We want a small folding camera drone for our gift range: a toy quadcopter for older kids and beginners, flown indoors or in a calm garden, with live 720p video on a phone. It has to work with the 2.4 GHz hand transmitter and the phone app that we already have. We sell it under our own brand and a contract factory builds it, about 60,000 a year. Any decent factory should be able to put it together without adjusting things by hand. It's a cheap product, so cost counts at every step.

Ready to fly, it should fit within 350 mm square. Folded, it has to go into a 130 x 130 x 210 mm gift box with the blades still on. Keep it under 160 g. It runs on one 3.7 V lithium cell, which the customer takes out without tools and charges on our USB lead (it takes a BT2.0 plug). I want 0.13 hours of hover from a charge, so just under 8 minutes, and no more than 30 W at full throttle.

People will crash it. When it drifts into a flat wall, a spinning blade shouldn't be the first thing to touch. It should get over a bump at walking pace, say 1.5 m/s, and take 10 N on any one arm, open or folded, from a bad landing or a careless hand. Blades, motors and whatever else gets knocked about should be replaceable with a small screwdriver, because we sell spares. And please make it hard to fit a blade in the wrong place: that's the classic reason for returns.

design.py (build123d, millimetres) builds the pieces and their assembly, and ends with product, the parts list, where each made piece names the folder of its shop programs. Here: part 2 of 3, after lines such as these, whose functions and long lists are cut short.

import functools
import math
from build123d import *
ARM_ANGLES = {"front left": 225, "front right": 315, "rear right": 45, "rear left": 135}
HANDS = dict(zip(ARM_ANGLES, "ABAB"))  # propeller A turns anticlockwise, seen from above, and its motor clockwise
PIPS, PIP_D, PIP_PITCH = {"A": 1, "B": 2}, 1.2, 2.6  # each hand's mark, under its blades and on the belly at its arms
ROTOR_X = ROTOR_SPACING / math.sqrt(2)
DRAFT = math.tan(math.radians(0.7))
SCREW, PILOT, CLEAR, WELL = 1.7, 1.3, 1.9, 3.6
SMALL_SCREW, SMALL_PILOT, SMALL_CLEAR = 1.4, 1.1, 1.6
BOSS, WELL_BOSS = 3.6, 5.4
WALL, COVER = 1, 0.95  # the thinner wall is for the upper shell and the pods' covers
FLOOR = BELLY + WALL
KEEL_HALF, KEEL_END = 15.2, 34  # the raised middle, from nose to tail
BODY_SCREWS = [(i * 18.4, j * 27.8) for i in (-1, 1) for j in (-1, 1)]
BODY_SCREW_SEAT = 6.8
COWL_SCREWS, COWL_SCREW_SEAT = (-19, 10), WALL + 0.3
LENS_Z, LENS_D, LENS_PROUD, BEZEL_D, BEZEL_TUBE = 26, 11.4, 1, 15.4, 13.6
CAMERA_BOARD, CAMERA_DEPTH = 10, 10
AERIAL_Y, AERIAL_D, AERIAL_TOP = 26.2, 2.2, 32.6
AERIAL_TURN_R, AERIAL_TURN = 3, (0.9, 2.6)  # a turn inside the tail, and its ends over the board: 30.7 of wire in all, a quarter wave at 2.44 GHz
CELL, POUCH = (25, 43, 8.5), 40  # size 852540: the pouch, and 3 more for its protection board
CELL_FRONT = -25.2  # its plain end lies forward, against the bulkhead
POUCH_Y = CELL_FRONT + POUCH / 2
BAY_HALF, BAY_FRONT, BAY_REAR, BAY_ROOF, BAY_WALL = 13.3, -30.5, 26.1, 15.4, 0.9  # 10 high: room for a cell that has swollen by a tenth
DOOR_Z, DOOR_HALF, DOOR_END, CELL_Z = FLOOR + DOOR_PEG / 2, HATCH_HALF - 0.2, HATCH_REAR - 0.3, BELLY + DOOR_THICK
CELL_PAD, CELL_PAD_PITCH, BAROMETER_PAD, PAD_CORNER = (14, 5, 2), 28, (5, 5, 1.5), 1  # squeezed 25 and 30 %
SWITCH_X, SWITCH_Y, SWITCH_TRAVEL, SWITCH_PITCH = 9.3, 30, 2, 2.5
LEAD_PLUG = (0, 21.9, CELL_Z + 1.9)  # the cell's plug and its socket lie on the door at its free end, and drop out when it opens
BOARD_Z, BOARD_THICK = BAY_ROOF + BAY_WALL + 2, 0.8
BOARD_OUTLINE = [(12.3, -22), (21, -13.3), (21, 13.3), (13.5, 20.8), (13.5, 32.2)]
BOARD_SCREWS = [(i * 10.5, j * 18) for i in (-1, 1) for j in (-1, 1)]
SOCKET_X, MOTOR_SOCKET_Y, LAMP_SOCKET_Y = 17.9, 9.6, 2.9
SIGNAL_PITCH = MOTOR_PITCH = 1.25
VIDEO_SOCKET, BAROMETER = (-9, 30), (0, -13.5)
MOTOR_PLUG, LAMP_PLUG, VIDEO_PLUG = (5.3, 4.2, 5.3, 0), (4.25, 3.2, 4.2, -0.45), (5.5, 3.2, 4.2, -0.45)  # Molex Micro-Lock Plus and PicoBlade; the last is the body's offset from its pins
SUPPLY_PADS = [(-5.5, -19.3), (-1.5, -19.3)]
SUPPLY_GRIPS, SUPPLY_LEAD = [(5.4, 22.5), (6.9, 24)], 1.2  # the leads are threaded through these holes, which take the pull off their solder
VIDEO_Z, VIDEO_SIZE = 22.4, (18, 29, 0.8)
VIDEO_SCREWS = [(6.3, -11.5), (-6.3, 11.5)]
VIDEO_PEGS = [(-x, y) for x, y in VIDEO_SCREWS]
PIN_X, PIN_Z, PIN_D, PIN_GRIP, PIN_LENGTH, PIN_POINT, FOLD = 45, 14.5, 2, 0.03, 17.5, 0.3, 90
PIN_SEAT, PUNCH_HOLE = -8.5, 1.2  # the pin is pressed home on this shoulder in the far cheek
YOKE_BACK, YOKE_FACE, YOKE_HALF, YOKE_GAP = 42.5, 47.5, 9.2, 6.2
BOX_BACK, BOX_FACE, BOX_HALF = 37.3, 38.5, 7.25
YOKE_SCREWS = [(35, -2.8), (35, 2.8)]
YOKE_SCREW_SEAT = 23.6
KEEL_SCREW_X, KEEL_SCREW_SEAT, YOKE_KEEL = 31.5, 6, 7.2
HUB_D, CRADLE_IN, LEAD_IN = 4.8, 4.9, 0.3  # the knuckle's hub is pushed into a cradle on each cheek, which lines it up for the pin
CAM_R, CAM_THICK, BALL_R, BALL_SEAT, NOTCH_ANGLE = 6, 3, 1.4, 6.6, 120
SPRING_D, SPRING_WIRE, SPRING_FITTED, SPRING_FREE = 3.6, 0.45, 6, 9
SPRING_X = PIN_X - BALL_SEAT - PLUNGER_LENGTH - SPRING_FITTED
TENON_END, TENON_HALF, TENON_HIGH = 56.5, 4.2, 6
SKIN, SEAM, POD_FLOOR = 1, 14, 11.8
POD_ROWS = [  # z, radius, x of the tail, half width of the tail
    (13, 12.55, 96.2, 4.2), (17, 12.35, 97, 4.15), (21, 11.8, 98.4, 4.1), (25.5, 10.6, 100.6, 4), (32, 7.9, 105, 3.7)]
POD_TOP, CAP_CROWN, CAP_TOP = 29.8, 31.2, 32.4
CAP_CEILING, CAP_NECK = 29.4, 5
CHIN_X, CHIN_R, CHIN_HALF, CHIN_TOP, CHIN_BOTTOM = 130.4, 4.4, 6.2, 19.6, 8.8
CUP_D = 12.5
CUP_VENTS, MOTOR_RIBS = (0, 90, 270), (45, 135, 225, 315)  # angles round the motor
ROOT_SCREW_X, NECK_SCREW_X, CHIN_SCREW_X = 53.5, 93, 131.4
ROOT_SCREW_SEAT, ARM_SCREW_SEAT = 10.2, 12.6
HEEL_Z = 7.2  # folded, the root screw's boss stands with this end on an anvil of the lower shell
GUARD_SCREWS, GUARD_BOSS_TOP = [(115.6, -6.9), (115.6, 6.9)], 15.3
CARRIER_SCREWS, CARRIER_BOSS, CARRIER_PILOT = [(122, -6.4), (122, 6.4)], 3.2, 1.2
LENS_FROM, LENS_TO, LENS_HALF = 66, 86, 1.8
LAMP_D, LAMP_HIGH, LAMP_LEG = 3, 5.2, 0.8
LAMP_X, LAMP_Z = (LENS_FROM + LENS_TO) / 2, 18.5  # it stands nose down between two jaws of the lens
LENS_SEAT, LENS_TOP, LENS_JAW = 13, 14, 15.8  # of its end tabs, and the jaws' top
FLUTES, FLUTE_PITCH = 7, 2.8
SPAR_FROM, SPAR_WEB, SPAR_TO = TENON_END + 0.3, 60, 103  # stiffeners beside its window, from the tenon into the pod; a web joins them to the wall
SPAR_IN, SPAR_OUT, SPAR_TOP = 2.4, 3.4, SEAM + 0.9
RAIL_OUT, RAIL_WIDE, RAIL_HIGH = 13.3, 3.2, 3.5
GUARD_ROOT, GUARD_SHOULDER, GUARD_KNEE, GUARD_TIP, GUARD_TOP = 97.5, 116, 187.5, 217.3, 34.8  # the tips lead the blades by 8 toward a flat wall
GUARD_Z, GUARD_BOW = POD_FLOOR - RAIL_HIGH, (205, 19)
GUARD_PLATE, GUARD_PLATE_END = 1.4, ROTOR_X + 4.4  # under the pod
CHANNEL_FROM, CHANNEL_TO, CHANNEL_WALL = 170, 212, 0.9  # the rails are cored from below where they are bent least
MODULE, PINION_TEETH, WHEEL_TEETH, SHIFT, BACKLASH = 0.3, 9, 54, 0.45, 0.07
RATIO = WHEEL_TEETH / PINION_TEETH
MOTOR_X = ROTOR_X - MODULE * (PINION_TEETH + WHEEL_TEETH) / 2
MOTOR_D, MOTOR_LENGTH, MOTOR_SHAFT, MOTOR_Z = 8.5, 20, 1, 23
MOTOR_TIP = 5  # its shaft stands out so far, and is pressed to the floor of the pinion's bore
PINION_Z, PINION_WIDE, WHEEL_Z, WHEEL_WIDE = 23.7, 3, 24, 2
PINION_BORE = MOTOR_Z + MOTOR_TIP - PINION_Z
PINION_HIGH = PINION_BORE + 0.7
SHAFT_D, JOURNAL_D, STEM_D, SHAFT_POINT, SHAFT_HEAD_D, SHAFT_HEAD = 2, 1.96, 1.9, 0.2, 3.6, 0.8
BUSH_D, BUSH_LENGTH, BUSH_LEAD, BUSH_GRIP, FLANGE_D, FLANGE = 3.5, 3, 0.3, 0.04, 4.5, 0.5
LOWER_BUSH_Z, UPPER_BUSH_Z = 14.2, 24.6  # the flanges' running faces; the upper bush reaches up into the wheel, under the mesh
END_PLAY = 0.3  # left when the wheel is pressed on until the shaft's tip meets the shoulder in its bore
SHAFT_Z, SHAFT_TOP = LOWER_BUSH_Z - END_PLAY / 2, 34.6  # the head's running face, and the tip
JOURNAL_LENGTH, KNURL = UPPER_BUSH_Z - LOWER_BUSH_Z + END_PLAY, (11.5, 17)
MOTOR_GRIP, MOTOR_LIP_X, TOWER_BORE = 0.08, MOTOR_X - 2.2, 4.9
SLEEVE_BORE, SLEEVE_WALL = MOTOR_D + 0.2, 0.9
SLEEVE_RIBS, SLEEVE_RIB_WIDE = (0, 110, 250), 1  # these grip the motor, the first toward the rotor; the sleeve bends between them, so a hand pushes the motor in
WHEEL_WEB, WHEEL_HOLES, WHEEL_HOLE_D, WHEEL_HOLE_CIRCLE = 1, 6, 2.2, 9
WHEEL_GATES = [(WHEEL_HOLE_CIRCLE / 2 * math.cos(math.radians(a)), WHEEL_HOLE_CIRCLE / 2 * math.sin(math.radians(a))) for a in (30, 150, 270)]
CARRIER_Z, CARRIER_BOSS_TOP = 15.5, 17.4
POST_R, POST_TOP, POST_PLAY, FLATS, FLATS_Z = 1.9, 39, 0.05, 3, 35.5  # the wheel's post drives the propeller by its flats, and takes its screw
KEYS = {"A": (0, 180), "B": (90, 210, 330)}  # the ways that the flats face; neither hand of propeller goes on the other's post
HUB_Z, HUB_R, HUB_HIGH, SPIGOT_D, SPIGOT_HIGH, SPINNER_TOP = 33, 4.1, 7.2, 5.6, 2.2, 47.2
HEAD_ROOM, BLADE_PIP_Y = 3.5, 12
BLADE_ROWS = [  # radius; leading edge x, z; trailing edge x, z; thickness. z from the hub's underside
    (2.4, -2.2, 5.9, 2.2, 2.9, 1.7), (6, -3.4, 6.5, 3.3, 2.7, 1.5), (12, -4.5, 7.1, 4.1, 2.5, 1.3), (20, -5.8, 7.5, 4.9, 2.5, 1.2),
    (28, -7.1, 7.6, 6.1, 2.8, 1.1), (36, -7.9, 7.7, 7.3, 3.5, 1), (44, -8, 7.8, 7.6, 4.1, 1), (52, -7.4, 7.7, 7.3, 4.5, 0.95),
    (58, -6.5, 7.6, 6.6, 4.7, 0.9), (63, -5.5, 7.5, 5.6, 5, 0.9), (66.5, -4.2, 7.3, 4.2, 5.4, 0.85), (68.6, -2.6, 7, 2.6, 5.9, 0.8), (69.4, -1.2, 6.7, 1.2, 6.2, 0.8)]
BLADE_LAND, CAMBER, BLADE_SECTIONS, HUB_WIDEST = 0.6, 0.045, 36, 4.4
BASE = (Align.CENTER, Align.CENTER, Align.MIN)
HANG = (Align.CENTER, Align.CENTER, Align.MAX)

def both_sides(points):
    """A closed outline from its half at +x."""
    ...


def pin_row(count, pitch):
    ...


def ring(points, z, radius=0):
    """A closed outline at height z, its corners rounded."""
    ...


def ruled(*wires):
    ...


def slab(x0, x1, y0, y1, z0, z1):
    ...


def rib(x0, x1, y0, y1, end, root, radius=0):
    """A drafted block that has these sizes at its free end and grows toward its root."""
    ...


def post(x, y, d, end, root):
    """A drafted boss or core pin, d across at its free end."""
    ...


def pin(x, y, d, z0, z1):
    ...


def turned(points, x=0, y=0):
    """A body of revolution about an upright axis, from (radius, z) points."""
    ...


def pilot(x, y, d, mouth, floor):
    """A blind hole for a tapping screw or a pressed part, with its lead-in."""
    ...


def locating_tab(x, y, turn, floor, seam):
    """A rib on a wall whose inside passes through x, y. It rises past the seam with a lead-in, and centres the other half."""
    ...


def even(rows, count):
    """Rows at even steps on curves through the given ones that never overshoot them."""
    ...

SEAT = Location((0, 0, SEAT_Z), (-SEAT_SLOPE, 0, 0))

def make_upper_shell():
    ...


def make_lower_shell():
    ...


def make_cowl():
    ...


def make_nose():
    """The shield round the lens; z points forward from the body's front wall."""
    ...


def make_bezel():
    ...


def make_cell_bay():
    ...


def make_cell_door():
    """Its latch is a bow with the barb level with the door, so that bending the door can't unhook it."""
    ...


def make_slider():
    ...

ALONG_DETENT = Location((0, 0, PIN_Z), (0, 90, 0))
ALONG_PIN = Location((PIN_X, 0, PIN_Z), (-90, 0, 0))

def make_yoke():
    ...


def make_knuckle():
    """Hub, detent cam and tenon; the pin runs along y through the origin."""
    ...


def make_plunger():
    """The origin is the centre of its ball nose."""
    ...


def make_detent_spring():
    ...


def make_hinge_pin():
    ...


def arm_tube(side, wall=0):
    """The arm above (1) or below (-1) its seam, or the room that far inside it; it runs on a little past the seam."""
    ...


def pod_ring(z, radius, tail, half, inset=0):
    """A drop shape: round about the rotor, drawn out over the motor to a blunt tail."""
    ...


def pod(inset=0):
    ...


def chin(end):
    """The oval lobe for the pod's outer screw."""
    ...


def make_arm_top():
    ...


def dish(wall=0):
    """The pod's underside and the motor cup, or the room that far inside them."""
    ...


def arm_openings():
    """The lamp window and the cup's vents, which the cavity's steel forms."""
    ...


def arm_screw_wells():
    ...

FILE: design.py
def make_arm_bottom():
    tenon_bottom, floor = PIN_Z - TENON_HIGH / 2, POD_FLOOR + SKIN
    end_wall = slab(40, YOKE_FACE + SKIN, -8, 8, 5, 18).cut(rib(39, 50, -TENON_HALF - 0.1, TENON_HALF + 0.1, tenon_bottom, 19))
    grips = [Pos(MOTOR_X, 0) * Rot(0, 0, a) * rib(x, 7, -0.45, 0.45, top, 0) for a in MOTOR_RIBS for x, top in ((MOTOR_D / 2 + 0.15, 11.5), (3, MOTOR_Z - MOTOR_LENGTH - 0.1))]  # the motor can't drop past these
    bosses = [post(ROOT_SCREW_X, 0, WELL_BOSS, tenon_bottom, 6), post(NECK_SCREW_X, 0, WELL_BOSS, SEAM + 3, 10), post(CHIN_SCREW_X, 0, WELL_BOSS, SEAM + 3, 10)]
    spars = lambda start, out, top, root: [rib(start, SPAR_TO, *sorted((s * SPAR_IN, s * out)), top, root) for s in (-1, 1)]
    with BuildPart() as bottom:
        add([arm_tube(-1), dish(), chin(CHIN_BOTTOM), post(ROOT_SCREW_X, 0, WELL_BOSS - 0.1, HEEL_Z, 11), post(NECK_SCREW_X, 0, WELL_BOSS, 9.6, 12.8)])
        add(arm_tube(-1, SKIN).fuse(dish(SKIN)).cut(end_wall, *grips, *bosses, *spars(SPAR_FROM, SPAR_OUT, SPAR_TOP, 8)), mode=Mode.SUBTRACT)
        add(slab(YOKE_FACE, 140, -20, 20, -1, SEAM), mode=Mode.INTERSECT)
        r = CARRIER_BOSS / 2 + 0.05
        add([turned([(r, floor - 0.2), (r + 0.9, floor - 0.2), (r + 0.85, floor + 0.9), (r + 0.3, floor + 0.9), (r, floor + 0.6)], x, y) for x, y in CARRIER_SCREWS])  # these locate the carrier
        add([post(x, y, 2 * SCREW, GUARD_BOSS_TOP, floor - 0.2) for x, y in GUARD_SCREWS])
        add([locating_tab(ROTOR_X, s * (POD_ROWS[0][1] - COVER - 0.05), 90 * s, floor, SEAM) for s in (-1, 1)])
        add([*spars(SPAR_FROM, SPAR_OUT, SPAR_TOP, floor), *spars(SPAR_WEB, 4, SEAM, floor)])
        add(arm_screw_wells(), mode=Mode.SUBTRACT)
        add([*arm_openings(), *[pin(x, y, SMALL_CLEAR, 11, SEAM) for x, y in CARRIER_SCREWS], *[pilot(x, y, PILOT, POD_FLOOR, GUARD_BOSS_TOP) for x, y in GUARD_SCREWS]], mode=Mode.SUBTRACT)
    return bottom.part


def cap_recess():
    """It is deeper over the motor, where the crown is flat."""
    room = ruled(*[pod_ring(z, *POD_ROWS[-1][1:], inset) for z, inset in ((CAP_CEILING - 1, 0.95), (CAP_CROWN - WALL, 1.8))])
    return room.cut(turned([(0, CAP_CEILING), (6.9, CAP_CEILING), (7.6, CAP_CROWN), (0, CAP_CROWN)], ROTOR_X))


def make_pod_cap():
    """The pod's black top lies in the cover's taper; the wheel's post turns clear in its neck."""
    with BuildPart() as cap:
        add(pod(COVER + 0.03) & slab(100, 135, -12, 12, CAP_CEILING - 0.9, CAP_CROWN))
        add(cap_recess(), mode=Mode.SUBTRACT)
        add(turned([(3, CAP_CROWN + 0.2), (4.1, CAP_CROWN - 0.7), (5.2, CAP_CROWN - 0.7), (6.3, CAP_CROWN + 0.2)], ROTOR_X), mode=Mode.SUBTRACT)
        add(turned([(0, CAP_CEILING), (3.7, CAP_CEILING), (3.55, CAP_TOP - 0.3), (3.4, CAP_TOP), (0, CAP_TOP)], ROTOR_X))
        add(pilot(ROTOR_X, 0, CAP_NECK, CAP_CEILING, CAP_TOP), mode=Mode.SUBTRACT)
    return cap.part


def make_lamp_lens():
    with BuildPart() as lens:
        add(rib(LENS_FROM, LENS_TO, -LENS_HALF, LENS_HALF, POD_FLOOR, LENS_SEAT))
        add(rib(LENS_FROM - 1.8, LENS_TO + 1.8, -LENS_HALF + 0.2, LENS_HALF - 0.2, LENS_TOP, LENS_SEAT))
        with BuildSketch(Plane.XZ):  # flutes that spread the light
            with Locations(((LENS_FROM + LENS_TO) / 2, POD_FLOOR)):
                with GridLocations(FLUTE_PITCH, 0, FLUTES, 1):
                    Circle(0.9)
        extrude(amount=LENS_HALF - 0.1, both=True)
        r, nose = LAMP_D / 2 + 0.03, LAMP_Z - LAMP_HIGH
        add([rib(LAMP_X - 3, LAMP_X + 3, -2.3, 2.3, LENS_TOP, LENS_SEAT, 0.6), rib(LAMP_X - 2.8, LAMP_X + 2.8, -1, 1, LENS_JAW, LENS_TOP)])
        add(turned([(0, nose), (0.6, nose), (1.2, nose + 0.45), (r, nose + 1.1), (r, LENS_JAW - 0.2), (r + 0.2, LENS_JAW), (0, LENS_JAW)], LAMP_X), mode=Mode.SUBTRACT)
    return lens.part


def guard_sweep(lift, top):
    """Side view of all that lies between the rails' underside, raised by lift, and a level line at top."""
    bow, tip = GUARD_BOW, (GUARD_TIP + 1, GUARD_TOP + 0.3)
    with BuildPart() as block:
        with BuildSketch(Plane.XZ):
            with BuildLine():
                curve = ThreePointArc((GUARD_KNEE - 0.2 * lift, GUARD_Z + lift), (bow[0] - 0.67 * lift, bow[1] + 0.74 * lift), (tip[0] - 0.87 * lift, tip[1] + 0.5 * lift))
                Polyline(curve @ 1, (240, (curve @ 1).Y), (240, top), (70, top), (70, GUARD_Z + lift), curve @ 0)
            make_face()
        extrude(amount=40, both=True)
    return block.part


def guard_hollows():
    """The pocket under the guard's root plate, and the holes through that plate."""
    side = [(GUARD_PLATE_END, RAIL_OUT - RAIL_WIDE), (GUARD_SHOULDER - 1.2, RAIL_OUT - RAIL_WIDE), (GUARD_ROOT + 1.6, 2.9)]
    pocket = ruled(*[ring([(x, s * (y + g)) for s in (1, -1) for x, y in side[::s]], z) for z, g in ((GUARD_Z - 1, 0.1), (POD_FLOOR - GUARD_PLATE, 0))])
    return [pocket, post(MOTOR_X, 0, CUP_D + 0.1, POD_FLOOR, GUARD_Z - 1), *[pin(x, y, CLEAR, GUARD_Z, POD_FLOOR) for x, y in GUARD_SCREWS],
            *[pin(x, y, 2.9, GUARD_Z, POD_FLOOR) for x, y in CARRIER_SCREWS]]  # the heads of the carrier's screws locate it


def guard_channels():
    """A groove under each rail, which leaves an even wall."""
    middle, half = RAIL_OUT - RAIL_WIDE / 2, RAIL_WIDE / 2 - CHANNEL_WALL
    blades = [rib(CHANNEL_FROM, CHANNEL_TO, s * middle - half + 0.2, s * middle + half - 0.2, GUARD_TOP, GUARD_Z - 1) for s in (-1, 1)]
    return [b.cut(guard_sweep(RAIL_HIGH - CHANNEL_WALL, 50)) for b in blades]


def make_guard():
    def plan(z, root, tip):
        g = (z - GUARD_Z) * DRAFT
        side = [(root, 4.3 - g), (GUARD_SHOULDER, RAIL_OUT - g), (tip, RAIL_OUT - g)]
        return ring([*side[::-1], *[(x, -y) for x, y in side]], z, 0.8)
    bar = GUARD_TIP - 2.9
    with BuildPart() as guard:
        add(ruled(plan(GUARD_Z - 1, GUARD_ROOT, GUARD_TIP + 0.3), plan(GUARD_TOP, GUARD_ROOT + 0.4, GUARD_TIP)))
        add(guard_sweep(0, 50), mode=Mode.INTERSECT)
        add(guard_sweep(RAIL_HIGH, 50) & slab(60, bar + 0.5, -20, 20, 0, 50), mode=Mode.SUBTRACT)
        add(rib(GUARD_PLATE_END - 0.1, bar, RAIL_WIDE - RAIL_OUT, RAIL_OUT - RAIL_WIDE, GUARD_Z - 1, GUARD_TOP + 1), mode=Mode.SUBTRACT)
        add([*guard_hollows(), *guard_channels()], mode=Mode.SUBTRACT)
    return guard.part


# ---------------------------------------------------------------- drive

def make_carrier():
    """Holds the motor and both bushes, so that one piece sets the shaft's line and the gears' centre distance."""
    floor, deck, lower_seat, upper_seat = POD_FLOOR + SKIN, CARRIER_Z + 1, LOWER_BUSH_Z + FLANGE, UPPER_BUSH_Z - FLANGE
    ribs = [Pos(MOTOR_X, 0) * Rot(0, 0, a) * rib(0, SLEEVE_BORE, -SLEEVE_RIB_WIDE / 2, SLEEVE_RIB_WIDE / 2, CARRIER_Z, MOTOR_Z) for a in SLEEVE_RIBS]
    with BuildPart() as carrier:
        add(post(MOTOR_X, 0, SLEEVE_BORE + 2 * SLEEVE_WALL, MOTOR_Z + 1, CARRIER_Z))
        add(slab(MOTOR_LIP_X, ROTOR_X, -6, 6, MOTOR_Z - 0.4, MOTOR_Z + 2), mode=Mode.SUBTRACT)  # leaves a lip for the motor to stop on
        add(turned([(0, floor), (3.3, floor), (3.4, CARRIER_Z), (3.38, deck), (2.8, deck), (2.7, upper_seat), (0, upper_seat)], ROTOR_X))
        for x, y in CARRIER_SCREWS:
            r = CARRIER_BOSS / 2
            add(turned([(0, floor), (r - 0.02, floor), (r + 0.02, CARRIER_Z), (r - 0.01, CARRIER_BOSS_TOP), (0, CARRIER_BOSS_TOP)], x, y))
        with BuildSketch(Plane.XY.offset(CARRIER_Z)):
            x, y = CARRIER_SCREWS[1]
            Polygon((MOTOR_X, -4), (x - 0.5, -y - 0.9), (x + 0.6, -y), (x + 0.6, y), (x - 0.5, y + 0.9), (MOTOR_X, 4), align=None)
        extrude(amount=deck - CARRIER_Z)
        add([pilot(MOTOR_X, 0, MOTOR_D - MOTOR_GRIP, CARRIER_Z, MOTOR_Z), *[pilot(x, y, CARRIER_PILOT, floor, CARRIER_BOSS_TOP) for x, y in CARRIER_SCREWS]], mode=Mode.SUBTRACT)
        add(post(MOTOR_X, 0, SLEEVE_BORE, MOTOR_Z, CARRIER_Z).cut(*ribs), mode=Mode.SUBTRACT)
        r = (BUSH_D - BUSH_GRIP) / 2
        add(turned([(0, floor), (TOWER_BORE / 2 + 0.05, floor), (TOWER_BORE / 2, lower_seat), (r + 0.2, lower_seat), (r, lower_seat + 0.2), (r, upper_seat - 0.2),
                    (r + 0.2, upper_seat), (0, upper_seat)], ROTOR_X), mode=Mode.SUBTRACT)
    return carrier.part


def gear_face(teeth, shift, tip, first=0):
    """Involute teeth of 20 degrees; the first one points along that angle."""
    pitch, angle = MODULE * teeth / 2, math.radians(20)
    base, root = pitch * math.cos(angle), pitch - (1.25 - shift) * MODULE
    involute = lambda a: math.tan(a) - a
    thick = MODULE * (math.pi / 2 + 2 * shift * math.tan(angle)) - BACKLASH / 2
    half = lambda r: thick / 2 / pitch + involute(angle) - involute(math.acos(min(base / r, 1)))
    start, edges = max(base, root), []
    radii = [start + (tip - start) * (k / 4) ** 1.4 for k in range(5)]
    for n in range(teeth):
        a = math.radians(first) + 2 * math.pi * n / teeth
        at = lambda r, side, a=a: (r * math.cos(a + side * half(r)), r * math.sin(a + side * half(r)))
        edges += [Edge.make_spline([at(r, s) for r in radii]) for s in (-1, 1)]
        edges += [Edge.make_line(at(root, s), at(start, s)) for s in (-1, 1) if start > root]
        edges += [Edge.make_line(at(tip, -1), at(tip, 1)), Edge.make_line(at(root, 1), at(root, -1, a + 2 * math.pi / teeth))]
    return Face(Wire(edges))


def make_pinion():
    with BuildPart() as pinion:
        extrude(gear_face(PINION_TEETH, SHIFT, MODULE * (PINION_TEETH / 2 + 0.85 + SHIFT), 180), PINION_WIDE, dir=(0, 0, 1))
        add(post(0, 0, 2.15, PINION_HIGH, PINION_WIDE))
        r = MOTOR_SHAFT / 2 - 0.02
        add(turned([(0, 0), (r + 0.15, 0), (r, LEAD_IN), (r, PINION_BORE), (0, PINION_BORE)]), mode=Mode.SUBTRACT)
    return pinion.part


def drive_post(hand, play=0):
    """The wheel's tapered post with the flats of that hand, z from the floor; with play, the socket for it in a propeller's hub."""
    r = lambda z: POST_R + play + (POST_TOP - z) * DRAFT
    root, lead, half = WHEEL_Z + WHEEL_WIDE, 0 if play else LEAD_IN, FLATS / 2 + play
    taper = turned([(0, root), (r(root), root), (r(POST_TOP - LEAD_IN), POST_TOP - LEAD_IN), (r(POST_TOP) - lead, POST_TOP), (0, POST_TOP)])
    return taper.cut(*[Rot(0, 0, a) * rib(half + 0.04, 3, -2, 2, FLATS_Z + LEAD_IN - lead, POST_TOP + 0.1) for a in KEYS[hand]])


def keyed_gear(hand):
    """Its post reaches up through the cap, and the propeller of that hand is screwed on to it."""
    thrust, web = UPPER_BUSH_Z + END_PLAY / 2 - WHEEL_Z, WHEEL_WIDE - WHEEL_WEB
    with BuildPart() as gear:
        extrude(gear_face(WHEEL_TEETH, -SHIFT, MODULE * (WHEEL_TEETH / 2 + 1 - SHIFT)), WHEEL_WIDE, dir=(0, 0, 1))
        add(turned([(0, 0), (6.7, 0), (6.5, web), (2.1, web), (2, thrust), (0, thrust)]), mode=Mode.SUBTRACT)
        add([Pos(0, 0, -WHEEL_Z) * drive_post(hand), *[post(x, y, 1.2, 0, web) for x, y in WHEEL_GATES]])  # the gates' scars lie on these three pads, clear of the thrust face
        with BuildSketch():
            with PolarLocations(WHEEL_HOLE_CIRCLE / 2, WHEEL_HOLES):
                Circle(WHEEL_HOLE_D / 2)
        extrude(amount=WHEEL_WIDE, mode=Mode.SUBTRACT)
        add([pilot(0, 0, STEM_D - 0.05, thrust, SHAFT_TOP - WHEEL_Z), pilot(0, 0, PILOT, POST_TOP - WHEEL_Z, SHAFT_TOP - WHEEL_Z)], mode=Mode.SUBTRACT)
    return gear.part


def make_main_gear_a():
    return keyed_gear("A")


def make_main_gear_b():
    return keyed_gear("B")


def shaft_profile(journal):
    """Head, journal and stem. The head bears the thrust; the stem passes through the bushes even where it is knurled."""
    r, top = STEM_D / 2, SHAFT_TOP - SHAFT_Z
    return [(0, -SHAFT_HEAD), (SHAFT_HEAD_D / 2, -SHAFT_HEAD), (SHAFT_HEAD_D / 2, 0), (journal / 2, 0), (journal / 2, JOURNAL_LENGTH), (r, JOURNAL_LENGTH + 0.2),
            (r, top - SHAFT_POINT), (r - SHAFT_POINT, top), (0, top)]


def make_rotor_shaft():
    with BuildPart() as shaft:
        with BuildSketch(Plane.XZ):
            Polygon(*shaft_profile(JOURNAL_D), align=None)
        revolve(axis=Axis.Z)
    return shaft.part


# ---------------------------------------------------------------- propeller

def blade_line(row, offset, past=0):
    """A cambered line across the blade: offset 1 is its upper face, -1 its lower, 0 the middle."""
    y, x0, z0, x1, z1, thick = row
    slope = (z1 - z0) / (x1 - x0)
    lift = lambda t: offset * (BLADE_LAND / 2 + (thick * math.hypot(1, slope) - BLADE_LAND) * 2 * t * (1 - t)) + 4 * CAMBER * (x1 - x0) * t * (1 - t)
    t0, t1 = -past / (x1 - x0), 1 + past / (x1 - x0)
    a, m, b = [Vector(x0 + (x1 - x0) * t, y, z0 + (z1 - z0) * t + lift(t)) for t in (t0, 0.5, t1)]
    return [a, m * 2 - (a + b) / 2, b]


@functools.cache
def blade():
    sections = []
    for row in even(BLADE_ROWS, BLADE_SECTIONS):
        upper, lower = blade_line(row, 1), blade_line(row, -1)
        sections.append(Wire([Edge.make_bezier(*upper), Edge.make_line(upper[2], lower[2]), Edge.make_bezier(*lower[::-1]), Edge.make_line(lower[0], upper[0])]))
    return Solid.make_loft(sections)


def blade_pips(count):
    return [post(0, s * (BLADE_PIP_Y + k * PIP_PITCH), PIP_D, 3.8, 5) for k in range(count) for s in (-1, 1)]


@functools.cache
def propeller_blank(hand):
    """Turns anticlockwise, seen from above. Its screw's head lies in the spigot, under the spinner."""
    top = HUB_HIGH + SPIGOT_HIGH
    with BuildPart() as propeller:
        add(turned([(0, 0), (HUB_R - 0.6, 0), (HUB_R - 0.15, 0.8), (HUB_R, HUB_WIDEST), (HUB_R - 0.15, HUB_HIGH), (SPIGOT_D / 2, HUB_HIGH),
                    (SPIGOT_D / 2, top - LEAD_IN), (SPIGOT_D / 2 - LEAD_IN, top), (0, top)]))
        add([blade(), Rot(0, 0, 180) * blade()])
        add([Pos(0, 0, -HUB_Z) * drive_post(hand, POST_PLAY), turned([(0, 0), (POST_R + 0.5, 0), (POST_R, 0.5), (0, 0.5)])], mode=Mode.SUBTRACT)
        add([pin(0, 0, CLEAR, 0, top), post(0, 0, HEAD_ROOM, HUB_HIGH, top)], mode=Mode.SUBTRACT)
    return propeller.part


def make_propeller_a():
    with BuildPart() as propeller:
        add(propeller_blank("A"))
        add(blade_pips(PIPS["A"]))
    return propeller.part


def make_propeller_b():  # the other hand, without which the craft can't hold its heading
    with BuildPart() as propeller:
        add(propeller_blank("B").mirror(Plane.YZ))
        add(blade_pips(PIPS["B"]))
    return propeller.part


def make_spinner():
    """A trim cap over the propeller's screw; it holds nothing."""
    high = SPINNER_TOP - HUB_Z - HUB_HIGH
    roof = high - 1.4
    with BuildPart() as spinner:
        with BuildSketch(Plane.XZ):
            with BuildLine():
                dome = Bezier((HUB_R - 0.15, 0), (3.6, 0.45 * high), (2, high), (0, high))
                Polyline(dome @ 1, (0, roof), (0.9, roof), (2, roof - 1.5), (SPIGOT_D / 2 - 0.045, SPIGOT_HIGH), (SPIGOT_D / 2 - 0.045, 0.3), (SPIGOT_D / 2 + 0.2, 0), dome @ 0)
            make_face()
        revolve(axis=Axis.Z)
    return spinner.part


# ---------------------------------------------------------------- board and pads

def on_board(x, y):
    """The place of a part that stands on the flight board's downward face; those on the right are turned about."""
    return Location((x, y, BOARD_Z), (0, 180, 180 if x > SOCKET_X / 2 else 0))


def socket_place(angle, y):
    """x and y of the socket that serves the arm at that angle."""
    return math.copysign(SOCKET_X, math.cos(math.radians(angle))), math.copysign(y, math.sin(math.radians(angle)))


LEAD_HOLES = [  # x, y, drill
    *[(x, y + p, 0.5) for x, y in (socket_place(a, LAMP_SOCKET_Y) for a in ARM_ANGLES.values()) for p in pin_row(2, SIGNAL_PITCH)],
    *[(VIDEO_SOCKET[0] + p, VIDEO_SOCKET[1], 0.5) for p in pin_row(3, SIGNAL_PITCH)],
    *[(SWITCH_X + p, SWITCH_Y, 0.9) for p in pin_row(3, SWITCH_PITCH)], (0, AERIAL_Y, 0.8),
    *[(x, y, 1.2) for x, y in SUPPLY_PADS], *[(x, y, SUPPLY_LEAD + 0.1) for x, y in SUPPLY_GRIPS]]


def make_flight_board():
    """Drawn parts upward, so its x is the craft's -x."""
    with BuildPart() as board:
        with BuildSketch():
            Polygon(*both_sides(BOARD_OUTLINE), align=None)
            with Locations(*BOARD_SCREWS):
                Circle(CLEAR / 2, mode=Mode.SUBTRACT)
            for x, y, drill in LEAD_HOLES:
                with Locations((-x, y)):
                    Circle(drill / 2, mode=Mode.SUBTRACT)
        extrude(amount=BOARD_THICK)
    return board.part


def foam_pad(wide, long, thick):
    with BuildPart() as pad:
        with BuildSketch():
            RectangleRounded(wide, long, PAD_CORNER)
        extrude(amount=thick)
    return pad.part


def make_cell_pad():
    return foam_pad(*CELL_PAD)


def make_barometer_pad():
    return foam_pad(*BAROMETER_PAD)


# ---------------------------------------------------------------- bought parts

def tapping_screw(d, length):
    with BuildPart() as screw:
        with BuildSketch(Plane.XZ):
            Polygon((0, -length), (0.1 * d, -length), (d / 2, 0.8 * d - length), (d / 2, 0), (0.95 * d, 0), (0.95 * d, 0.48 * d), (0.66 * d, 0.83 * d), (0, 0.83 * d), align=None)
        revolve(axis=Axis.Z)
        with Locations((0, 0, 0.83 * d)):
            for turn in (0, 90):
                Box(1.05 * d, 0.22 * d, 0.9 * d, rotation=(0, 0, turn), mode=Mode.SUBTRACT)
    return screw.part


def make_motor_can():
    with BuildPart() as can:
        Cylinder(MOTOR_D / 2, MOTOR_LENGTH, align=HANG)
        fillet(can.edges().group_by(Axis.Z)[-1], 0.4)
        Cylinder(1.5, 0.5, align=BASE)
        with Locations((0, 0, -MOTOR_LENGTH)):
            Cylinder(MOTOR_D / 2 - 0.5, 0.4, align=BASE, mode=Mode.SUBTRACT)
        with Locations((0, 0, 0.5)):
            Cylinder(MOTOR_SHAFT / 2 + 0.03, MOTOR_LENGTH - 1.5, align=HANG, mode=Mode.SUBTRACT)
    return can.part


def make_motor_shaft():
    with BuildPart() as shaft:
        with Locations((0, 0, MOTOR_TIP)):
            Cylinder(MOTOR_SHAFT / 2, MOTOR_LENGTH + 2, align=HANG)
        chamfer(shaft.edges().group_by(Axis.Z)[-1], 0.1)
    return shaft.part


def make_bush():
    """The origin is the flange's running face."""
    with BuildPart() as bush:
        with BuildSketch(Plane.XZ):
            Polygon((SHAFT_D / 2, 0), (SHAFT_D / 2, -BUSH_LENGTH), ((BUSH_D - BUSH_LEAD) / 2, -BUSH_LENGTH), (BUSH_D / 2, BUSH_LEAD - BUSH_LENGTH),
                    (BUSH_D / 2, -FLANGE), (FLANGE_D / 2, -FLANGE), (FLANGE_D / 2, 0), align=None)
        revolve(axis=Axis.Z)
    return bush.part


def make_lamp():
    """A 3 mm LED with its legs bent square and cropped."""
    with BuildPart() as lamp:
        Cylinder(LAMP_D / 2, LAMP_HIGH, align=BASE)
        fillet(lamp.edges().group_by(Axis.Z)[-1], 1.45)
        Cylinder(1.9, 1, align=BASE)
        for y in (-1.25, 1.25):
            add([slab(-0.25, 0.25, y - 0.25, y + 0.25, -LAMP_LEG - 0.25, 0), slab(0, 3.2, y - 0.25, y + 0.25, -LAMP_LEG - 0.25, 0.25 - LAMP_LEG)])
    return lamp.part


def make_lens():
    """Coated wide-angle lens; the origin is the front of its barrel."""
    with BuildPart() as lens:
        with BuildSketch(Plane.XZ):
            with BuildLine():
                glass = ThreePointArc((0, 1.3), (2.6, 1), (LENS_D / 2 - 0.35, 0))
                Polyline(glass @ 1, (LENS_D / 2, 0), (LENS_D / 2, -4), (3.5, -4), (3.5, -8), (0, -8), glass @ 0)
            make_face()
        revolve(axis=Axis.Z)
    return lens.part


def make_camera():  # it comes with its lens focused and locked
    with BuildPart() as camera:
        with Locations((0, 0, -5)):
            Box(8.6, 8.6, 5, align=HANG)
            Cylinder(3.5, 3.5, align=HANG, mode=Mode.SUBTRACT)
        with Locations((0, 0, -CAMERA_DEPTH)):
            Box(CAMERA_BOARD, CAMERA_BOARD, 0.8, align=HANG)
    return camera.part


def make_video_board():
    wide, long, thick = VIDEO_SIZE
    with BuildPart() as board:
        Box(wide, long, thick, align=BASE)
        with Locations((0, 0, thick)):
            Box(14, 15, 1.8, align=BASE)  # screening can
        with Locations((0, 1.7 - long / 2, 0)):
            Box(9, 3, 1.2, align=HANG)  # ribbon socket, facing the open belly
        with Locations(*VIDEO_SCREWS, *VIDEO_PEGS):
            Cylinder(SMALL_CLEAR / 2, thick, align=BASE, mode=Mode.SUBTRACT)
    return board.part


def make_aerial():
    """A quarter wave of wire: its foot, a turn that lies inside the tail, and the sleeved end that stands out."""
    high, (start, end) = AERIAL_TOP - BOARD_Z - BOARD_THICK, AERIAL_TURN
    with BuildPart() as aerial:
        with Locations((0, 0, end - 0.5)):
            Cylinder(AERIAL_D / 2, high - end + 0.5, align=BASE)
        fillet(aerial.edges().group_by(Axis.Z)[-1], 0.5)
        turn = Pos(0, -AERIAL_TURN_R, start) * Rot(0, 0, 90) * Edge.make_helix(end - start, end - start, AERIAL_TURN_R)
        with BuildSketch(Plane(turn @ 0, z_dir=turn % 0)):
            Circle(0.3)
        sweep(path=turn, is_frenet=True)
        Cylinder(0.6, start + 0.5, align=BASE)
        Cylinder(0.35, 2, align=HANG)
    return aerial.part


def make_cell():
    """The origin is the middle of the pouch's underside."""
    wide, long, thick = CELL
    with BuildPart() as cell:
        Box(wide, POUCH, thick, align=BASE)
        fillet(cell.edges().filter_by(Axis.Y), 2)
        with Locations((0, long / 2, thick / 2)):
            Box(wide - 2, long - POUCH, 5)  # protection board under tape
    return cell.part


def socket(count, pitch, long, wide, high, aside, through=True):
    """An upright keyed socket, its solder tails through the board or flat on it; the pins stand along y."""
    with BuildPart() as housing:
        with Locations((aside, 0)):
            Box(wide, long, high, align=BASE)
        with Locations((aside, 0, 1.2)):
            Box(wide - 1, long - 1, high, align=BASE, mode=Mode.SUBTRACT)
        with Locations((aside + wide / 2, 0, 2)):
            Box(1.2, 1, high, align=BASE, mode=Mode.SUBTRACT)  # keyway
        with Locations(*[(0, p) for p in pin_row(count, pitch)]):
            if through:
                Cylinder(0.16 * pitch, 2.2, align=HANG)
            else:
                Box(wide / 2 + 0.7, 0.4, 0.2, align=(Align.MAX, Align.CENTER, Align.MIN))
    return housing.part


def plug(long, wide, high, aside, rim=0.48):
    with BuildPart() as housing:
        with Locations((aside, 0, 1.2)):
            Box(wide - 0.96, long - 0.96, high - 1.2, align=BASE)
        with Locations((aside + wide / 2 - 0.3, 0, 2.2)):
            Box(0.6, 0.8, high - 2.2, align=BASE)  # key
        with Locations((aside, 0, high)):
            Box(wide - 0.96 + 2 * rim, long - 0.96 + 2 * rim, high / 3, align=BASE)
    return housing.part


def make_supply_socket():
    with BuildPart() as housing:
        with Locations((-2.5, 0)):
            Box(7, 6.2, 3.4)
        fillet(housing.edges().filter_by(Axis.X).group_by(Axis.Z)[0], 1.2)  # the round side keys it
        Box(4, 4.8, 2.2, mode=Mode.SUBTRACT)
    return housing.part


def make_supply_plug():
    with BuildPart() as housing:
        with Locations((3.5, 0)):
            Box(5, 6.2, 3.4)
        fillet(housing.edges().filter_by(Axis.X).group_by(Axis.Z)[0], 1.2)
        Box(4, 4.84, 2.24)
    return housing.part


def make_switch_body():
    with BuildPart() as body:
        Box(8.5, 3.7, 3.5, align=BASE)
        with Locations((0, 0, 3.5)):
            Box(2.2 + SWITCH_TRAVEL, 1.7, 2, mode=Mode.SUBTRACT)
        with Locations(*[(p, 0) for p in pin_row(3, SWITCH_PITCH)]):
            Box(0.6, 0.4, 3.2, align=HANG)
    return body.part


def make_switch_lever():
    with BuildPart() as lever:
        with Locations((0, 0, 2.55)):
            Box(2, 1.5, 5.95, align=BASE)
    return lever.part


# ---------------------------------------------------------------- wiring

def spot(angle, x, y, z):
    """A point or direction of the arm at that angle, in the craft's frame."""
    c, s = math.cos(math.radians(angle)), math.sin(math.radians(angle))
    return [round(x * c - y * s, 3), round(x * s + y * c, 3), z]


def arm_leads(name, angle):
    """A motor pair and a lamp pair: along the arm, over the pin, through the yoke's window and in a loop to their plugs. Folding draws 6 mm out of the loop."""
    sx, sy = (math.copysign(1, v) for v in socket_place(angle, 1))
    s, arm, leads = -sx * sy, f"{name} arm", []
    on = lambda body, x, y, z, way: [body, spot(angle, x, y, z), spot(angle, *way)]
    inside = lambda x, y, z, way: ["body", [sx * x, sy * y, z], [sx * way[0], sy * way[1], way[2]]]
    back, up, down = (-1, 0, 0), (0, 0, 1), (0, 0, -1)
    for k, e in enumerate((1, -1)):
        z, pole = 18.2 + 0.9 * k, -e * s  # the first lead of each pair goes to plus
        colours = {"A": ("red", "blue"), "B": ("white", "black")}[HANDS[name]]
        leads.append({"d": 0.8, "finish": colours[k] + " plastic", "through": [
            on(arm, MOTOR_X, 0.5 * e, MOTOR_Z - MOTOR_LENGTH + 0.6, down), on(arm, MOTOR_X - 2.4, 0.5 * e, 1.5, back), on(arm, MOTOR_X - 4.65, 0.42 * e, 3.8, up),
            on(arm, MOTOR_X - 4.68, 0.42 * e, 11.6, up), on(arm, MOTOR_X - 7.6, 0.6 * e, 14.6, back), on(arm, NECK_SCREW_X + 2, 2.2 * e, 15.4, back),
            on(arm, NECK_SCREW_X - 2, 2.2 * e, 15.4, back), on(arm, LAMP_X + 4, 2.02 * e, 16.2, back), on(arm, LAMP_X - 4, 2.02 * e, 16.2, back), on(arm, LENS_FROM - 2, 1.5 * e, 16.6, back),
            on(arm, ROOT_SCREW_X + 1, 2.6 * s, z, back), on(arm, YOKE_FACE + 1, 2.8 * s, z, back),
            on("body", BOX_BACK, 4.9 * s, z - 0.7, back), on("body", 33.5, 4.9 * s, z - 0.9, (-1, 0, -0.1)),
            inside(23.4, 13.4 + 0.5 * pole, 11, (0.3, -0.8, -1)), inside(27.2 - 0.45 * pole, 7.5, 6.9, (0, -1, -0.1)), inside(24.2, 4.4 + 0.45 * pole, 6.6, back),
            inside(SOCKET_X + 1.5, MOTOR_SOCKET_Y - 2.5 + pole * MOTOR_PITCH / 2, 7.6, (-0.5, 0.87, 0.3)),
            inside(SOCKET_X, MOTOR_SOCKET_Y + pole * MOTOR_PITCH / 2, BOARD_Z - MOTOR_PLUG[2] * 4 / 3, up)]})
        leads.append({"d": 0.6, "finish": ("yellow", "grey")[k] + " plastic", "through": [
            on(arm, LAMP_X - 3.2, 1.25 * e, LAMP_Z + LAMP_LEG, back), on(arm, LENS_FROM - 2, 1.3 * e, 18.6, back),
            on(arm, ROOT_SCREW_X + 1, 3.5 * s, z, back), on(arm, YOKE_FACE + 1, 3.7 * s, z, back),
            on("body", BOX_BACK, 5.7 * s, z - 0.7, back), on("body", 33.5, 5.7 * s, z - 0.9, (-1, 0, -0.1)),
            inside(24.6 + 0.6 * k, 14.4, 11, (0.3, -1, -0.8)), inside(28.2 + 0.6 * k, 5.5, 8.6, (0, -1, 0)), inside(24.6, 1.5 - 0.6 * k, 8.6, back),
            inside(SOCKET_X + 2.8, LAMP_SOCKET_Y - 0.8 + pole * SIGNAL_PITCH / 2, 9.6, (-1, 0.3, 0.2)),
            inside(SOCKET_X, LAMP_SOCKET_Y + pole * SIGNAL_PITCH / 2, BOARD_Z - LAMP_PLUG[2] * 4 / 3, up)]})
    return leads

def body_leads():
    x, y, z = LEAD_PLUG
    at = lambda *rows: [["body", list(point), list(way)] for point, way in rows]
    bend, top, leads = 3 * SUPPLY_LEAD, BOARD_Z + BOARD_THICK, []
    for e, colour, (px, py), (gx, gy) in zip((-1, 1), ("red", "black"), SUPPLY_PADS, SUPPLY_GRIPS):
        # The leads of cell and socket each lie in one bight under the roof; drawn straight, they bring the pair 15 clear of the belly.
        leads.append({"d": SUPPLY_LEAD, "finish": colour + " plastic", "through": at(
            ((x + 6, y + e, z), (1, 0, 0)), ((x + 6 + bend, y - 1 + 0.8 * e, z + bend), (0, -0.3, 1)), ((x + 6, y - 1.9 + 0.65 * e, z + 2 * bend), (-1, 0, 0)),
            ((x - 2 - e, y - 1.9 + 0.65 * e, z + 2 * bend), (-1, 0, 0)), ((x - 7.5 - 1.2 * e, CELL_FRONT + CELL[1], CELL_Z + CELL[2] / 2 + 1.5), (-0.5, -0.7, -0.8)))})
        leads.append({"d": SUPPLY_LEAD, "finish": colour + " plastic", "through": at(
            ((x - 6, y + e, z), (-1, 0, 0)), ((x - 6 - bend, (y + e + gy) / 2, z + bend), (0, 0.2, 1)), ((x - 6, gy, z + 2 * bend), (1, 0, 0)), ((gx - bend, gy, z + 2 * bend), (1, 0, 0)),
            ((gx, gy, BOARD_Z), (0, 0, 1)), ((gx, gy - bend, top + bend - 0.6), (0, -1, 0)), ((gx - 1, gy - 11, top + 0.7), (0, -1, 0)), ((gx - 2, -3, top + 0.7), (0, -1, 0)),
            ((px + 0.5, py + 6, top + 1), (-0.3, -1, 0)), ((px, py, top), (0, -1, -0.5)))})
    vx, vy = VIDEO_SOCKET
    for p, colour in zip(pin_row(3, SIGNAL_PITCH), ("black", "yellow", "red")):
        side = -BOARD_OUTLINE[-1][0] - 1.4 - 0.55 * p
        leads.append({"d": 0.6, "finish": colour + " plastic", "through": at(
            ((vx + p, vy, BOARD_Z - VIDEO_PLUG[2] * 4 / 3), (0, 0, -1)), (((vx + p + side) / 2, vy, 9.7 - 0.7 * p), (-1, 0, 0)), ((side, vy, 12.7), (0, 0, 1)), ((side, vy, BOARD_Z), (0, 0, 1)),
            ((-11.5, 26.5 - 0.7 * p, 20.9), (1, -1, 0)), ((-6 - 0.7 * p, 20, 21.4), (0.4, -1, 0.1)), ((-2.5 - p, VIDEO_SIZE[1] / 2, VIDEO_Z + 0.4), (0, -1, 0)))})
    back, low = CAMERA_DEPTH + 0.8 - LENS_PROUD - KEEL_END, VIDEO_Z - 0.6
    leads.append({"d": 0.3, "finish": "orange plastic", "through": at(  # camera ribbon, 28 long in a double fold: the video board can be plugged outside the shell
        ((0, back, LENS_Z + 3), (0, 1, 0)), ((0, back + 7, LENS_Z + 3), (0, 1, 0)), ((0, back + 8.8, LENS_Z + 1.2), (0, 0, -1)), ((0, back + 7, LENS_Z - 0.6), (0, -1, 0)),
        ((0, back + 3, LENS_Z - 0.6), (0, -1, 0)), ((0, back + 1.2, low + 1.8), (0, 0, -1)), ((0, back + 3, low), (0, 1, 0)), ((0, 0.2 - VIDEO_SIZE[1] / 2, low), (0, 1, 0)))})
    leads.append({"d": 0.8, "finish": "grey plastic", "through": at(  # Wi-Fi aerial
        ((6, 9, VIDEO_Z + VIDEO_SIZE[2]), (0, 0, 1)), ((6, 5, 27), (0, -1, 0)), ((3.5, -6, 28), (0, -1, 0)), ((3.7, -13, 30), (0, -1, 0.2)), ((6, -20, 30.5), (0.3, -1, 0)))})
    return leads


if __name__ == "__main__":
    arms = [Rot(0, 0, a) for a in ARM_ANGLES.values()]
    angles = list(ARM_ANGLES.values())
    a_arms, b_arms = ([arm for arm, hand in zip(arms, HANDS.values()) if hand == wanted] for wanted in "AB")
    upward, video_place = Rot(180, 0, 0), on_board(*VIDEO_SOCKET) * Rot(0, 0, 90)
    switch_place, lamp_place = Location((SWITCH_X, SWITCH_Y, BOARD_Z), (0, 180, 0)), Location((LAMP_X, 0, LAMP_Z), (0, 180, 0))
    front = Location((0, -KEEL_END, LENS_Z), (90, 0, 0))
    arm_top, arm_bottom, pod_cap, lamp_lens, guard = make_arm_top(), make_arm_bottom(), make_pod_cap(), make_lamp_lens(), make_guard()
    yoke, knuckle, plunger, detent_spring, hinge_pin = make_yoke(), make_knuckle(), make_plunger(), make_detent_spring(), make_hinge_pin()
    carrier, pinion, rotor_shaft, bush = make_carrier(), make_pinion(), make_rotor_shaft(), make_bush()
    main_gear_a, main_gear_b = make_main_gear_a(), make_main_gear_b()
    propeller_a, propeller_b, spinner = make_propeller_a(), make_propeller_b(), make_spinner()
    motor_can, motor_shaft, lamp, cell_pad = make_motor_can(), make_motor_shaft(), make_lamp(), make_cell_pad()
    short_screw, screw, long_screw, small_screw = tapping_screw(SCREW, 5), tapping_screw(SCREW, 8), tapping_screw(SCREW, 12), tapping_screw(SMALL_SCREW, 5)
    motor_socket, motor_plug = socket(2, MOTOR_PITCH, *MOTOR_PLUG, through=False), plug(*MOTOR_PLUG, rim=0)
    lamp_socket, lamp_plug = socket(2, SIGNAL_PITCH, *LAMP_PLUG), plug(*LAMP_PLUG)

    assembly = Compound(children=[
        Location() * make_upper_shell(),  # Upper shell-1
        Location() * make_lower_shell(),  # Lower shell-1
        SEAT * make_cowl(),  # Cowl-1
        front * make_nose(),  # Nose-1
        front * make_bezel(),  # Bezel-1
        front * Pos(0, 0, LENS_PROUD) * make_lens(),  # Lens-1
        front * Pos(0, 0, LENS_PROUD) * make_camera(),  # Camera-1
        Pos(0, 0, VIDEO_Z) * make_video_board(),  # Video board-1
        Location((0, 0, BOARD_Z + BOARD_THICK), (0, 180, 0)) * make_flight_board(),  # Flight board-1
        Pos(0, AERIAL_Y, BOARD_Z + BOARD_THICK) * make_aerial(),  # Aerial-1
        *[on_board(*socket_place(a, MOTOR_SOCKET_Y)) * motor_socket for a in angles],  # Motor socket
        *[on_board(*socket_place(a, MOTOR_SOCKET_Y)) * motor_plug for a in angles],  # Motor plug
        *[on_board(*socket_place(a, LAMP_SOCKET_Y)) * lamp_socket for a in angles],  # Lamp socket
        *[on_board(*socket_place(a, LAMP_SOCKET_Y)) * lamp_plug for a in angles],  # Lamp plug
        video_place * socket(3, SIGNAL_PITCH, *VIDEO_PLUG),  # Video socket-1
        video_place * plug(*VIDEO_PLUG),  # Video plug-1
        switch_place * make_switch_body(),  # Switch body-1
        Pos(-SWITCH_TRAVEL / 2, 0) * switch_place * make_switch_lever(),  # Switch lever-1
        Pos(SWITCH_X - SWITCH_TRAVEL / 2, SWITCH_Y, FLOOR + 0.1) * make_slider(),  # Slider-1
        Location() * make_cell_bay(),  # Cell bay-1
        Location() * make_cell_door(),  # Cell door-1
        Pos(0, POUCH_Y, CELL_Z) * make_cell(),  # Cell-1
        *[Pos(0, POUCH_Y + y, BAY_ROOF - CELL_PAD[2]) * cell_pad for y in pin_row(2, CELL_PAD_PITCH)],  # Cell pad
        Pos(*BAROMETER, BAY_ROOF + BAY_WALL) * make_barometer_pad(),  # Barometer pad-1
        Pos(*LEAD_PLUG) * make_supply_socket(),  # Supply socket-1
        Pos(*LEAD_PLUG) * make_supply_plug(),  # Supply plug-1
        *[Pos(x, y, BODY_SCREW_SEAT) * upward * screw for x, y in BODY_SCREWS],  # Body screw
        *[Pos(x, y, BOARD_Z) * upward * short_screw for x, y in BOARD_SCREWS],  # Board screw
        *[Pos(x, y, VIDEO_Z) * upward * small_screw for x, y in VIDEO_SCREWS],  # Video screw
        *[SEAT * Pos(0, y, -COWL_SCREW_SEAT) * upward * short_screw for y in COWL_SCREWS],  # Cowl screw
        *[arm * yoke for arm in arms],  # Yoke
        *[arm * Pos(x, y, YOKE_SCREW_SEAT) * small_screw for arm in arms for x, y in YOKE_SCREWS],  # Yoke screw
        *[arm * Pos(KEEL_SCREW_X, 0, KEEL_SCREW_SEAT) * upward * short_screw for arm in arms],  # Keel screw
        *[arm * ALONG_PIN * Pos(0, 0, PIN_SEAT + PIN_LENGTH / 2) * hinge_pin for arm in arms],  # Hinge pin
        *[arm * ALONG_DETENT * Pos(0, 0, SPRING_X) * detent_spring for arm in arms],  # Detent spring
        *[arm * ALONG_DETENT * Pos(0, 0, PIN_X - BALL_SEAT) * plunger for arm in arms],  # Plunger
        *[arm * Pos(PIN_X, 0, PIN_Z) * knuckle for arm in arms],  # Knuckle
        *[arm * arm_top for arm in arms],  # Arm top
        *[arm * arm_bottom for arm in arms],  # Arm bottom
        *[arm * pod_cap for arm in arms],  # Pod cap
        *[arm * lamp_lens for arm in arms],  # Lamp lens
        *[arm * lamp_place * lamp for arm in arms[:2]],  # Lamp
        *[arm * lamp_place * lamp for arm in arms[2:]],  # Tail lamp
        *[arm * guard for arm in arms],  # Guard
        *[arm * Pos(ROOT_SCREW_X, 0, ROOT_SCREW_SEAT) * upward * long_screw for arm in arms],  # Root screw
        *[arm * Pos(x, 0, ARM_SCREW_SEAT) * upward * short_screw for arm in arms for x in (NECK_SCREW_X, CHIN_SCREW_X)],  # Pod screw
        *[arm * Pos(x, y, POD_FLOOR - GUARD_PLATE) * upward * short_screw for arm in arms for x, y in GUARD_SCREWS],  # Guard screw
        *[arm * Pos(x, y, POD_FLOOR) * upward * small_screw for arm in arms for x, y in CARRIER_SCREWS],  # Carrier screw
        *[arm * carrier for arm in arms],  # Carrier
        *[arm * Pos(MOTOR_X, 0, MOTOR_Z) * motor_can for arm in a_arms],  # Motor can A
        *[arm * Pos(MOTOR_X, 0, MOTOR_Z) * motor_shaft for arm in a_arms],  # Motor shaft A
        *[arm * Pos(MOTOR_X, 0, MOTOR_Z) * motor_can for arm in b_arms],  # Motor can B
        *[arm * Pos(MOTOR_X, 0, MOTOR_Z) * motor_shaft for arm in b_arms],  # Motor shaft B
        *[arm * Pos(MOTOR_X, 0, PINION_Z) * pinion for arm in arms],  # Pinion
        *[arm * Pos(ROTOR_X, 0, WHEEL_Z) * main_gear_a for arm in a_arms],  # Main gear A
        *[arm * Pos(ROTOR_X, 0, WHEEL_Z) * main_gear_b for arm in b_arms],  # Main gear B
        *[arm * Pos(ROTOR_X, 0, SHAFT_Z) * rotor_shaft for arm in arms],  # Rotor shaft
        *[arm * Pos(ROTOR_X, 0, LOWER_BUSH_Z) * upward * bush for arm in arms],  # Bush
        *[arm * Pos(ROTOR_X, 0, UPPER_BUSH_Z) * bush for arm in arms],  # Bush
        *[arm * Pos(ROTOR_X, 0, HUB_Z) * propeller_a for arm in a_arms],  # Propeller A
        *[arm * Pos(ROTOR_X, 0, HUB_Z) * propeller_b for arm in b_arms],  # Propeller B
        *[arm * Pos(ROTOR_X, 0, HUB_Z + HUB_HIGH) * short_screw for arm in arms],  # Propeller screw
        *[arm * Pos(ROTOR_X, 0, HUB_Z + HUB_HIGH) * spinner for arm in arms],  # Spinner
    ])

    def made(name, material, finish, **more):
        return {name: {"folder": name.lower().replace(" ", "_"), "material": material, "finish": finish, **more}}

    def bought(name, what, material, finish, grams, **more):
        return {name: {"bought": what, "material": material, "finish": finish, "grams": grams, **more}}

    def put(names, way=None, travel=15):
        return {"put": [names] if isinstance(names, str) else names, **({"from": list(way), "travel": travel} if way else {})}

    def copies(name, count):
        return [f"{name}-{n + 1}" for n in range(count)]

    BLACK, GUNMETAL, BRIGHT = "#1c1c1e plastic", "#55565a paint", "#7d7e82 paint"
    MOTOR_A, MOTOR_B = (f"coreless motor 8.5 x 20, {way}, knurled shaft 1, 3.7 V, 46000 rpm" for way in ("clockwise (red and blue leads)", "anticlockwise (white and black leads)"))
    SWITCH = "SS12D00G5 board switch, sliding, 1P2T, 0.5 A"
    CAMERA = "720p camera module with coated wide-angle lens M7 x 0.35, focused and locked by its maker"
    UP, DOWN = (0, 0, 1), (0, 0, -1)
    bodies, joins, joints, stops, couples, followers, springs, drives, cables, limb_steps = {"body": []}, [], [], [], [], [], [], [], [], []
    for n, (name, a) in enumerate(ARM_ANGLES.items(), 1):
        c = lambda piece: f"{piece}-{n}"
        two = lambda piece: [f"{piece}-{2 * n - 1}", f"{piece}-{2 * n}"]
        propeller, wheel, can, spindle = (f"{piece} {HANDS[name]}-{(n + 1) // 2}" for piece in ("Propeller", "Main gear", "Motor can", "Motor shaft"))
        led, upper_bush = f"Lamp-{n}" if n < 3 else f"Tail lamp-{n - 2}", f"Bush-{n + 4}"
        outward, sideways = spot(a, 1, 0, 0), spot(a, 0, 1, 0)
        bodies[f"{name} arm"] = [*map(c, ("Knuckle", "Arm top", "Arm bottom", "Pod cap", "Lamp lens", "Guard", "Root screw", "Carrier", "Bush")),
                                 can, led, upper_bush, *two("Pod screw"), *two("Guard screw"), *two("Carrier screw")]
        bodies[f"{name} rotor"] = [propeller, wheel, *map(c, ("Rotor shaft", "Propeller screw", "Spinner"))]
        bodies[f"{name} armature"] = [spindle, c("Pinion")]
        bodies[f"{name} plunger"] = [c("Plunger")]
        joins += [[c(p), c(q), how] for p, q, how in (
            ("Hinge pin", "Yoke", "press"), ("Bush", "Carrier", "press"), ("Pod cap", "Arm top", "glue"),
            ("Motor plug", "Motor socket", "press"), ("Lamp plug", "Lamp socket", "press"))]  # plugs hold by a friction lock and come out by hand
        joins += [[wheel, c("Rotor shaft"), "press"], [upper_bush, c("Carrier"), "press"], [can, c("Carrier"), "press"], [c("Pinion"), spindle, "press"], [c("Spinner"), propeller, "press"], [led, c("Lamp lens"), "glue"],
                  [c("Motor socket"), "Flight board-1", "solder"], [c("Lamp socket"), "Flight board-1", "solder"]]
        joints += [
            {"name": f"{name} fold", "type": "hinge", "on": "body", "moves": f"{name} arm", "at": spot(a, PIN_X, 0, PIN_Z), "axis": sideways, "range": [0, FOLD],
             "holds_by": [c("Plunger"), c("Knuckle")], "lifted": True},
            {"name": f"{name} detent", "type": "slide", "on": "body", "moves": f"{name} plunger", "at": spot(a, PIN_X - BALL_SEAT, 0, PIN_Z), "axis": outward, "range": [-1, 0]},
            {"name": f"{name} rotor", "type": "hinge", "on": f"{name} arm", "moves": f"{name} rotor", "at": spot(a, ROTOR_X, 0, WHEEL_Z), "axis": list(UP)},
            {"name": f"{name} motor", "type": "hinge", "on": f"{name} arm", "moves": f"{name} armature", "at": spot(a, MOTOR_X, 0, MOTOR_Z), "axis": list(UP)}]
        stops += [{"joint": f"{name} fold", "at": 0, "between": [c("Arm top"), c("Yoke")]}, {"joint": f"{name} fold", "at": FOLD, "between": [c("Arm bottom"), "Lower shell-1"]}]
        couples.append({"follows": f"{name} motor", "drive": f"{name} rotor", "ratio": -RATIO, "between": [c("Pinion"), wheel]})
        followers.append({"joint": f"{name} detent", "between": [c("Plunger"), c("Knuckle")], "toward": 1})
        springs.append({"copy": c("Detent spring"), "from": ["body", spot(a, SPRING_X, 0, PIN_Z)], "to": [f"{name} plunger", spot(a, SPRING_X + SPRING_FITTED, 0, PIN_Z)]})
        # 0.77 mN m an ampere, 6 to 1 at 90 %: 6 mN m at 1.6 A, 7.5 at 2 A, 11.5 at the limit of 3 A. Hover at 5,000 rpm; full throttle, held to 28.5 W, at 6,200 rpm with 215 g of thrust in all
        drives.append({"joint": f"{name} rotor", "by": [can, spindle], "rated": 0.006, "peak": 0.0115, "speed": 37200, "brake": False})
        cables += arm_leads(name, a)
        limb_steps += [
            {"group": f"{name} motor", "steps": [put([can, spindle]), put(c("Pinion"), UP, 6)]},
            {"group": f"{name} drive", "steps": [
                put(c("Carrier")), put(c("Bush"), DOWN, 8), put(upper_bush, UP, 6), put(c("Rotor shaft"), DOWN, 32), put(wheel, UP, 22), put(f"@{name} motor", DOWN, 18)]},
            {"group": f"{name} cover", "steps": [put(c("Arm top")), put(c("Pod cap"), DOWN, 20)]},
            {"group": f"{name} arm", "steps": [
                put(c("Arm bottom")), put(c("Lamp lens"), UP, 6), put(led, UP, 6), put(f"@{name} drive", UP), put(two("Carrier screw"), DOWN, 20), put(c("Knuckle"), UP),
                put(f"@{name} cover", UP, 32), put([c("Root screw"), *two("Pod screw")], DOWN, 18), put(c("Guard"), DOWN), put(two("Guard screw"), DOWN, 20),
                put(propeller, UP), put(c("Propeller screw"), UP, 10), put(c("Spinner"), UP, 6)]},
            {"group": f"{name} limb", "steps": [  # the yoke lies mouth up in a nest; one gripper holds the arm in its cradles, the other presses the pin. Mesh and cam are greased
                put(c("Yoke")), put(c("Detent spring"), outward, 24), put(c("Plunger"), outward, 20), put(f"@{name} arm", outward), put(c("Hinge pin"), sideways, 20)]},
            put(f"@{name} limb", outward, 22), put(two("Yoke screw"), UP, 8)]

    bodies.update({"door": ["Cell door-1"], "slider": ["Switch lever-1", "Slider-1"]})
    rotors = lambda angle: {f"{name} rotor": angle * (-1) ** k for k, name in enumerate(ARM_ANGLES)}
    folds = lambda angle: {f"{name} fold": angle for name in ARM_ANGLES}

    product = {
        "name": "Folding camera quadcopter",
        "yearly": 60000,
        "pieces": {
            **made("Upper shell", "ABS", BLACK), **made("Lower shell", "ABS", BLACK), **made("Cowl", "ABS", BRIGHT), **made("Nose", "ABS", GUNMETAL),
            **made("Bezel", "ABS", BLACK), **made("Cell bay", "ABS", BLACK), **made("Cell door", "ABS", BLACK), **made("Slider", "ABS", BLACK),
            **made("Yoke", "ABS", GUNMETAL), **made("Knuckle", "PA6", BLACK), **made("Plunger", "acetal (POM)", "white plastic"),
            **made("Detent spring", "spring steel", "steel"), **made("Hinge pin", "stainless steel 304", "steel"),
            **made("Arm top", "ABS", GUNMETAL), **made("Arm bottom", "ABS", BLACK), **made("Pod cap", "ABS", BLACK), **made("Lamp lens", "PC", "clear"),
            **made("Guard", "PP", BLACK), **made("Carrier", "PA6-GF30", BLACK), **made("Pinion", "PA6", "white plastic"), **made("Main gear A", "acetal (POM)", "white plastic"), **made("Main gear B", "acetal (POM)", BLACK),
            **made("Rotor shaft", "stainless steel 420", "steel"),
            **made("Propeller A", "PP", "#262628 plastic"), **made("Propeller B", "PP", "#262628 plastic"), **made("Spinner", "PP", "#262628 plastic"),
            **made("Flight board", "FR4", "green"), **made("Cell pad", "foam", "black foam"), **made("Barometer pad", "foam", "black foam"),
            **bought("Motor can A", MOTOR_A, "steel, nickel plated", "nickel", 5.47), **bought("Motor shaft A", MOTOR_A, "stainless steel", "steel", 0.18),
            **bought("Motor can B", MOTOR_B, "steel, nickel plated", "nickel", 5.47), **bought("Motor shaft B", MOTOR_B, "stainless steel", "steel", 0.18),
            **bought("Switch body", SWITCH, "zinc steel", "zinc steel", 0.24), **bought("Switch lever", SWITCH, "pom", "black plastic", 0.04),
            **bought("Cell", "lithium polymer pouch cell 852540, 3.7 V, 750 mAh, 25 C, with protection board and thermistor", "foil pouch, lithium polymer", "silver foil", 19.5),
            **bought("Lens", CAMERA, "glass", "#4a5aa0 glass", 0.8, threads=[{"male": True, "d": 7, "pitch": 0.35, "from": [0, 0, -4], "to": [0, 0, -8]}]),
            **bought("Camera", CAMERA, "plastic", "black plastic", 0.6, threads=[{"male": False, "d": 7, "pitch": 0.35, "from": [0, 0, -5], "to": [0, 0, -8.5]}]),
            **bought("Video board", "Wi-Fi video module 3.7 V 0.9 W", "FR4", "green", 2.2),
            **bought("Aerial", "2.4 GHz sleeved wire aerial, quarter wave, 31 long", "copper wire in pvc", "black plastic", 0.1),
            **bought("Bush", "oil-filled flanged sintered bush 2 x 3.5 x 3, flange 4.5 x 0.5", "sintered bronze", "bronze", 0.15),
            **bought("Motor socket", "Micro-Lock Plus socket 505568-0271, 2 poles, 3.6 A", "PA66", "black plastic", 0.12),
            **bought("Motor plug", "Micro-Lock Plus plug 505565-0201, 2 poles, 3.6 A", "PA66", "black plastic", 0.1),
            **bought("Lamp socket", "PicoBlade socket 53047-0210, 2 poles, 1 A", "PA66", "white plastic", 0.05), **bought("Lamp plug", "PicoBlade plug 51021-0200, 2 poles, 1 A", "PA66", "white plastic", 0.04),
            **bought("Video socket", "PicoBlade socket 53047-0310, 3 poles, 1 A", "PA66", "white plastic", 0.07), **bought("Video plug", "PicoBlade plug 51021-0300, 3 poles, 1 A", "PA66", "white plastic", 0.05),
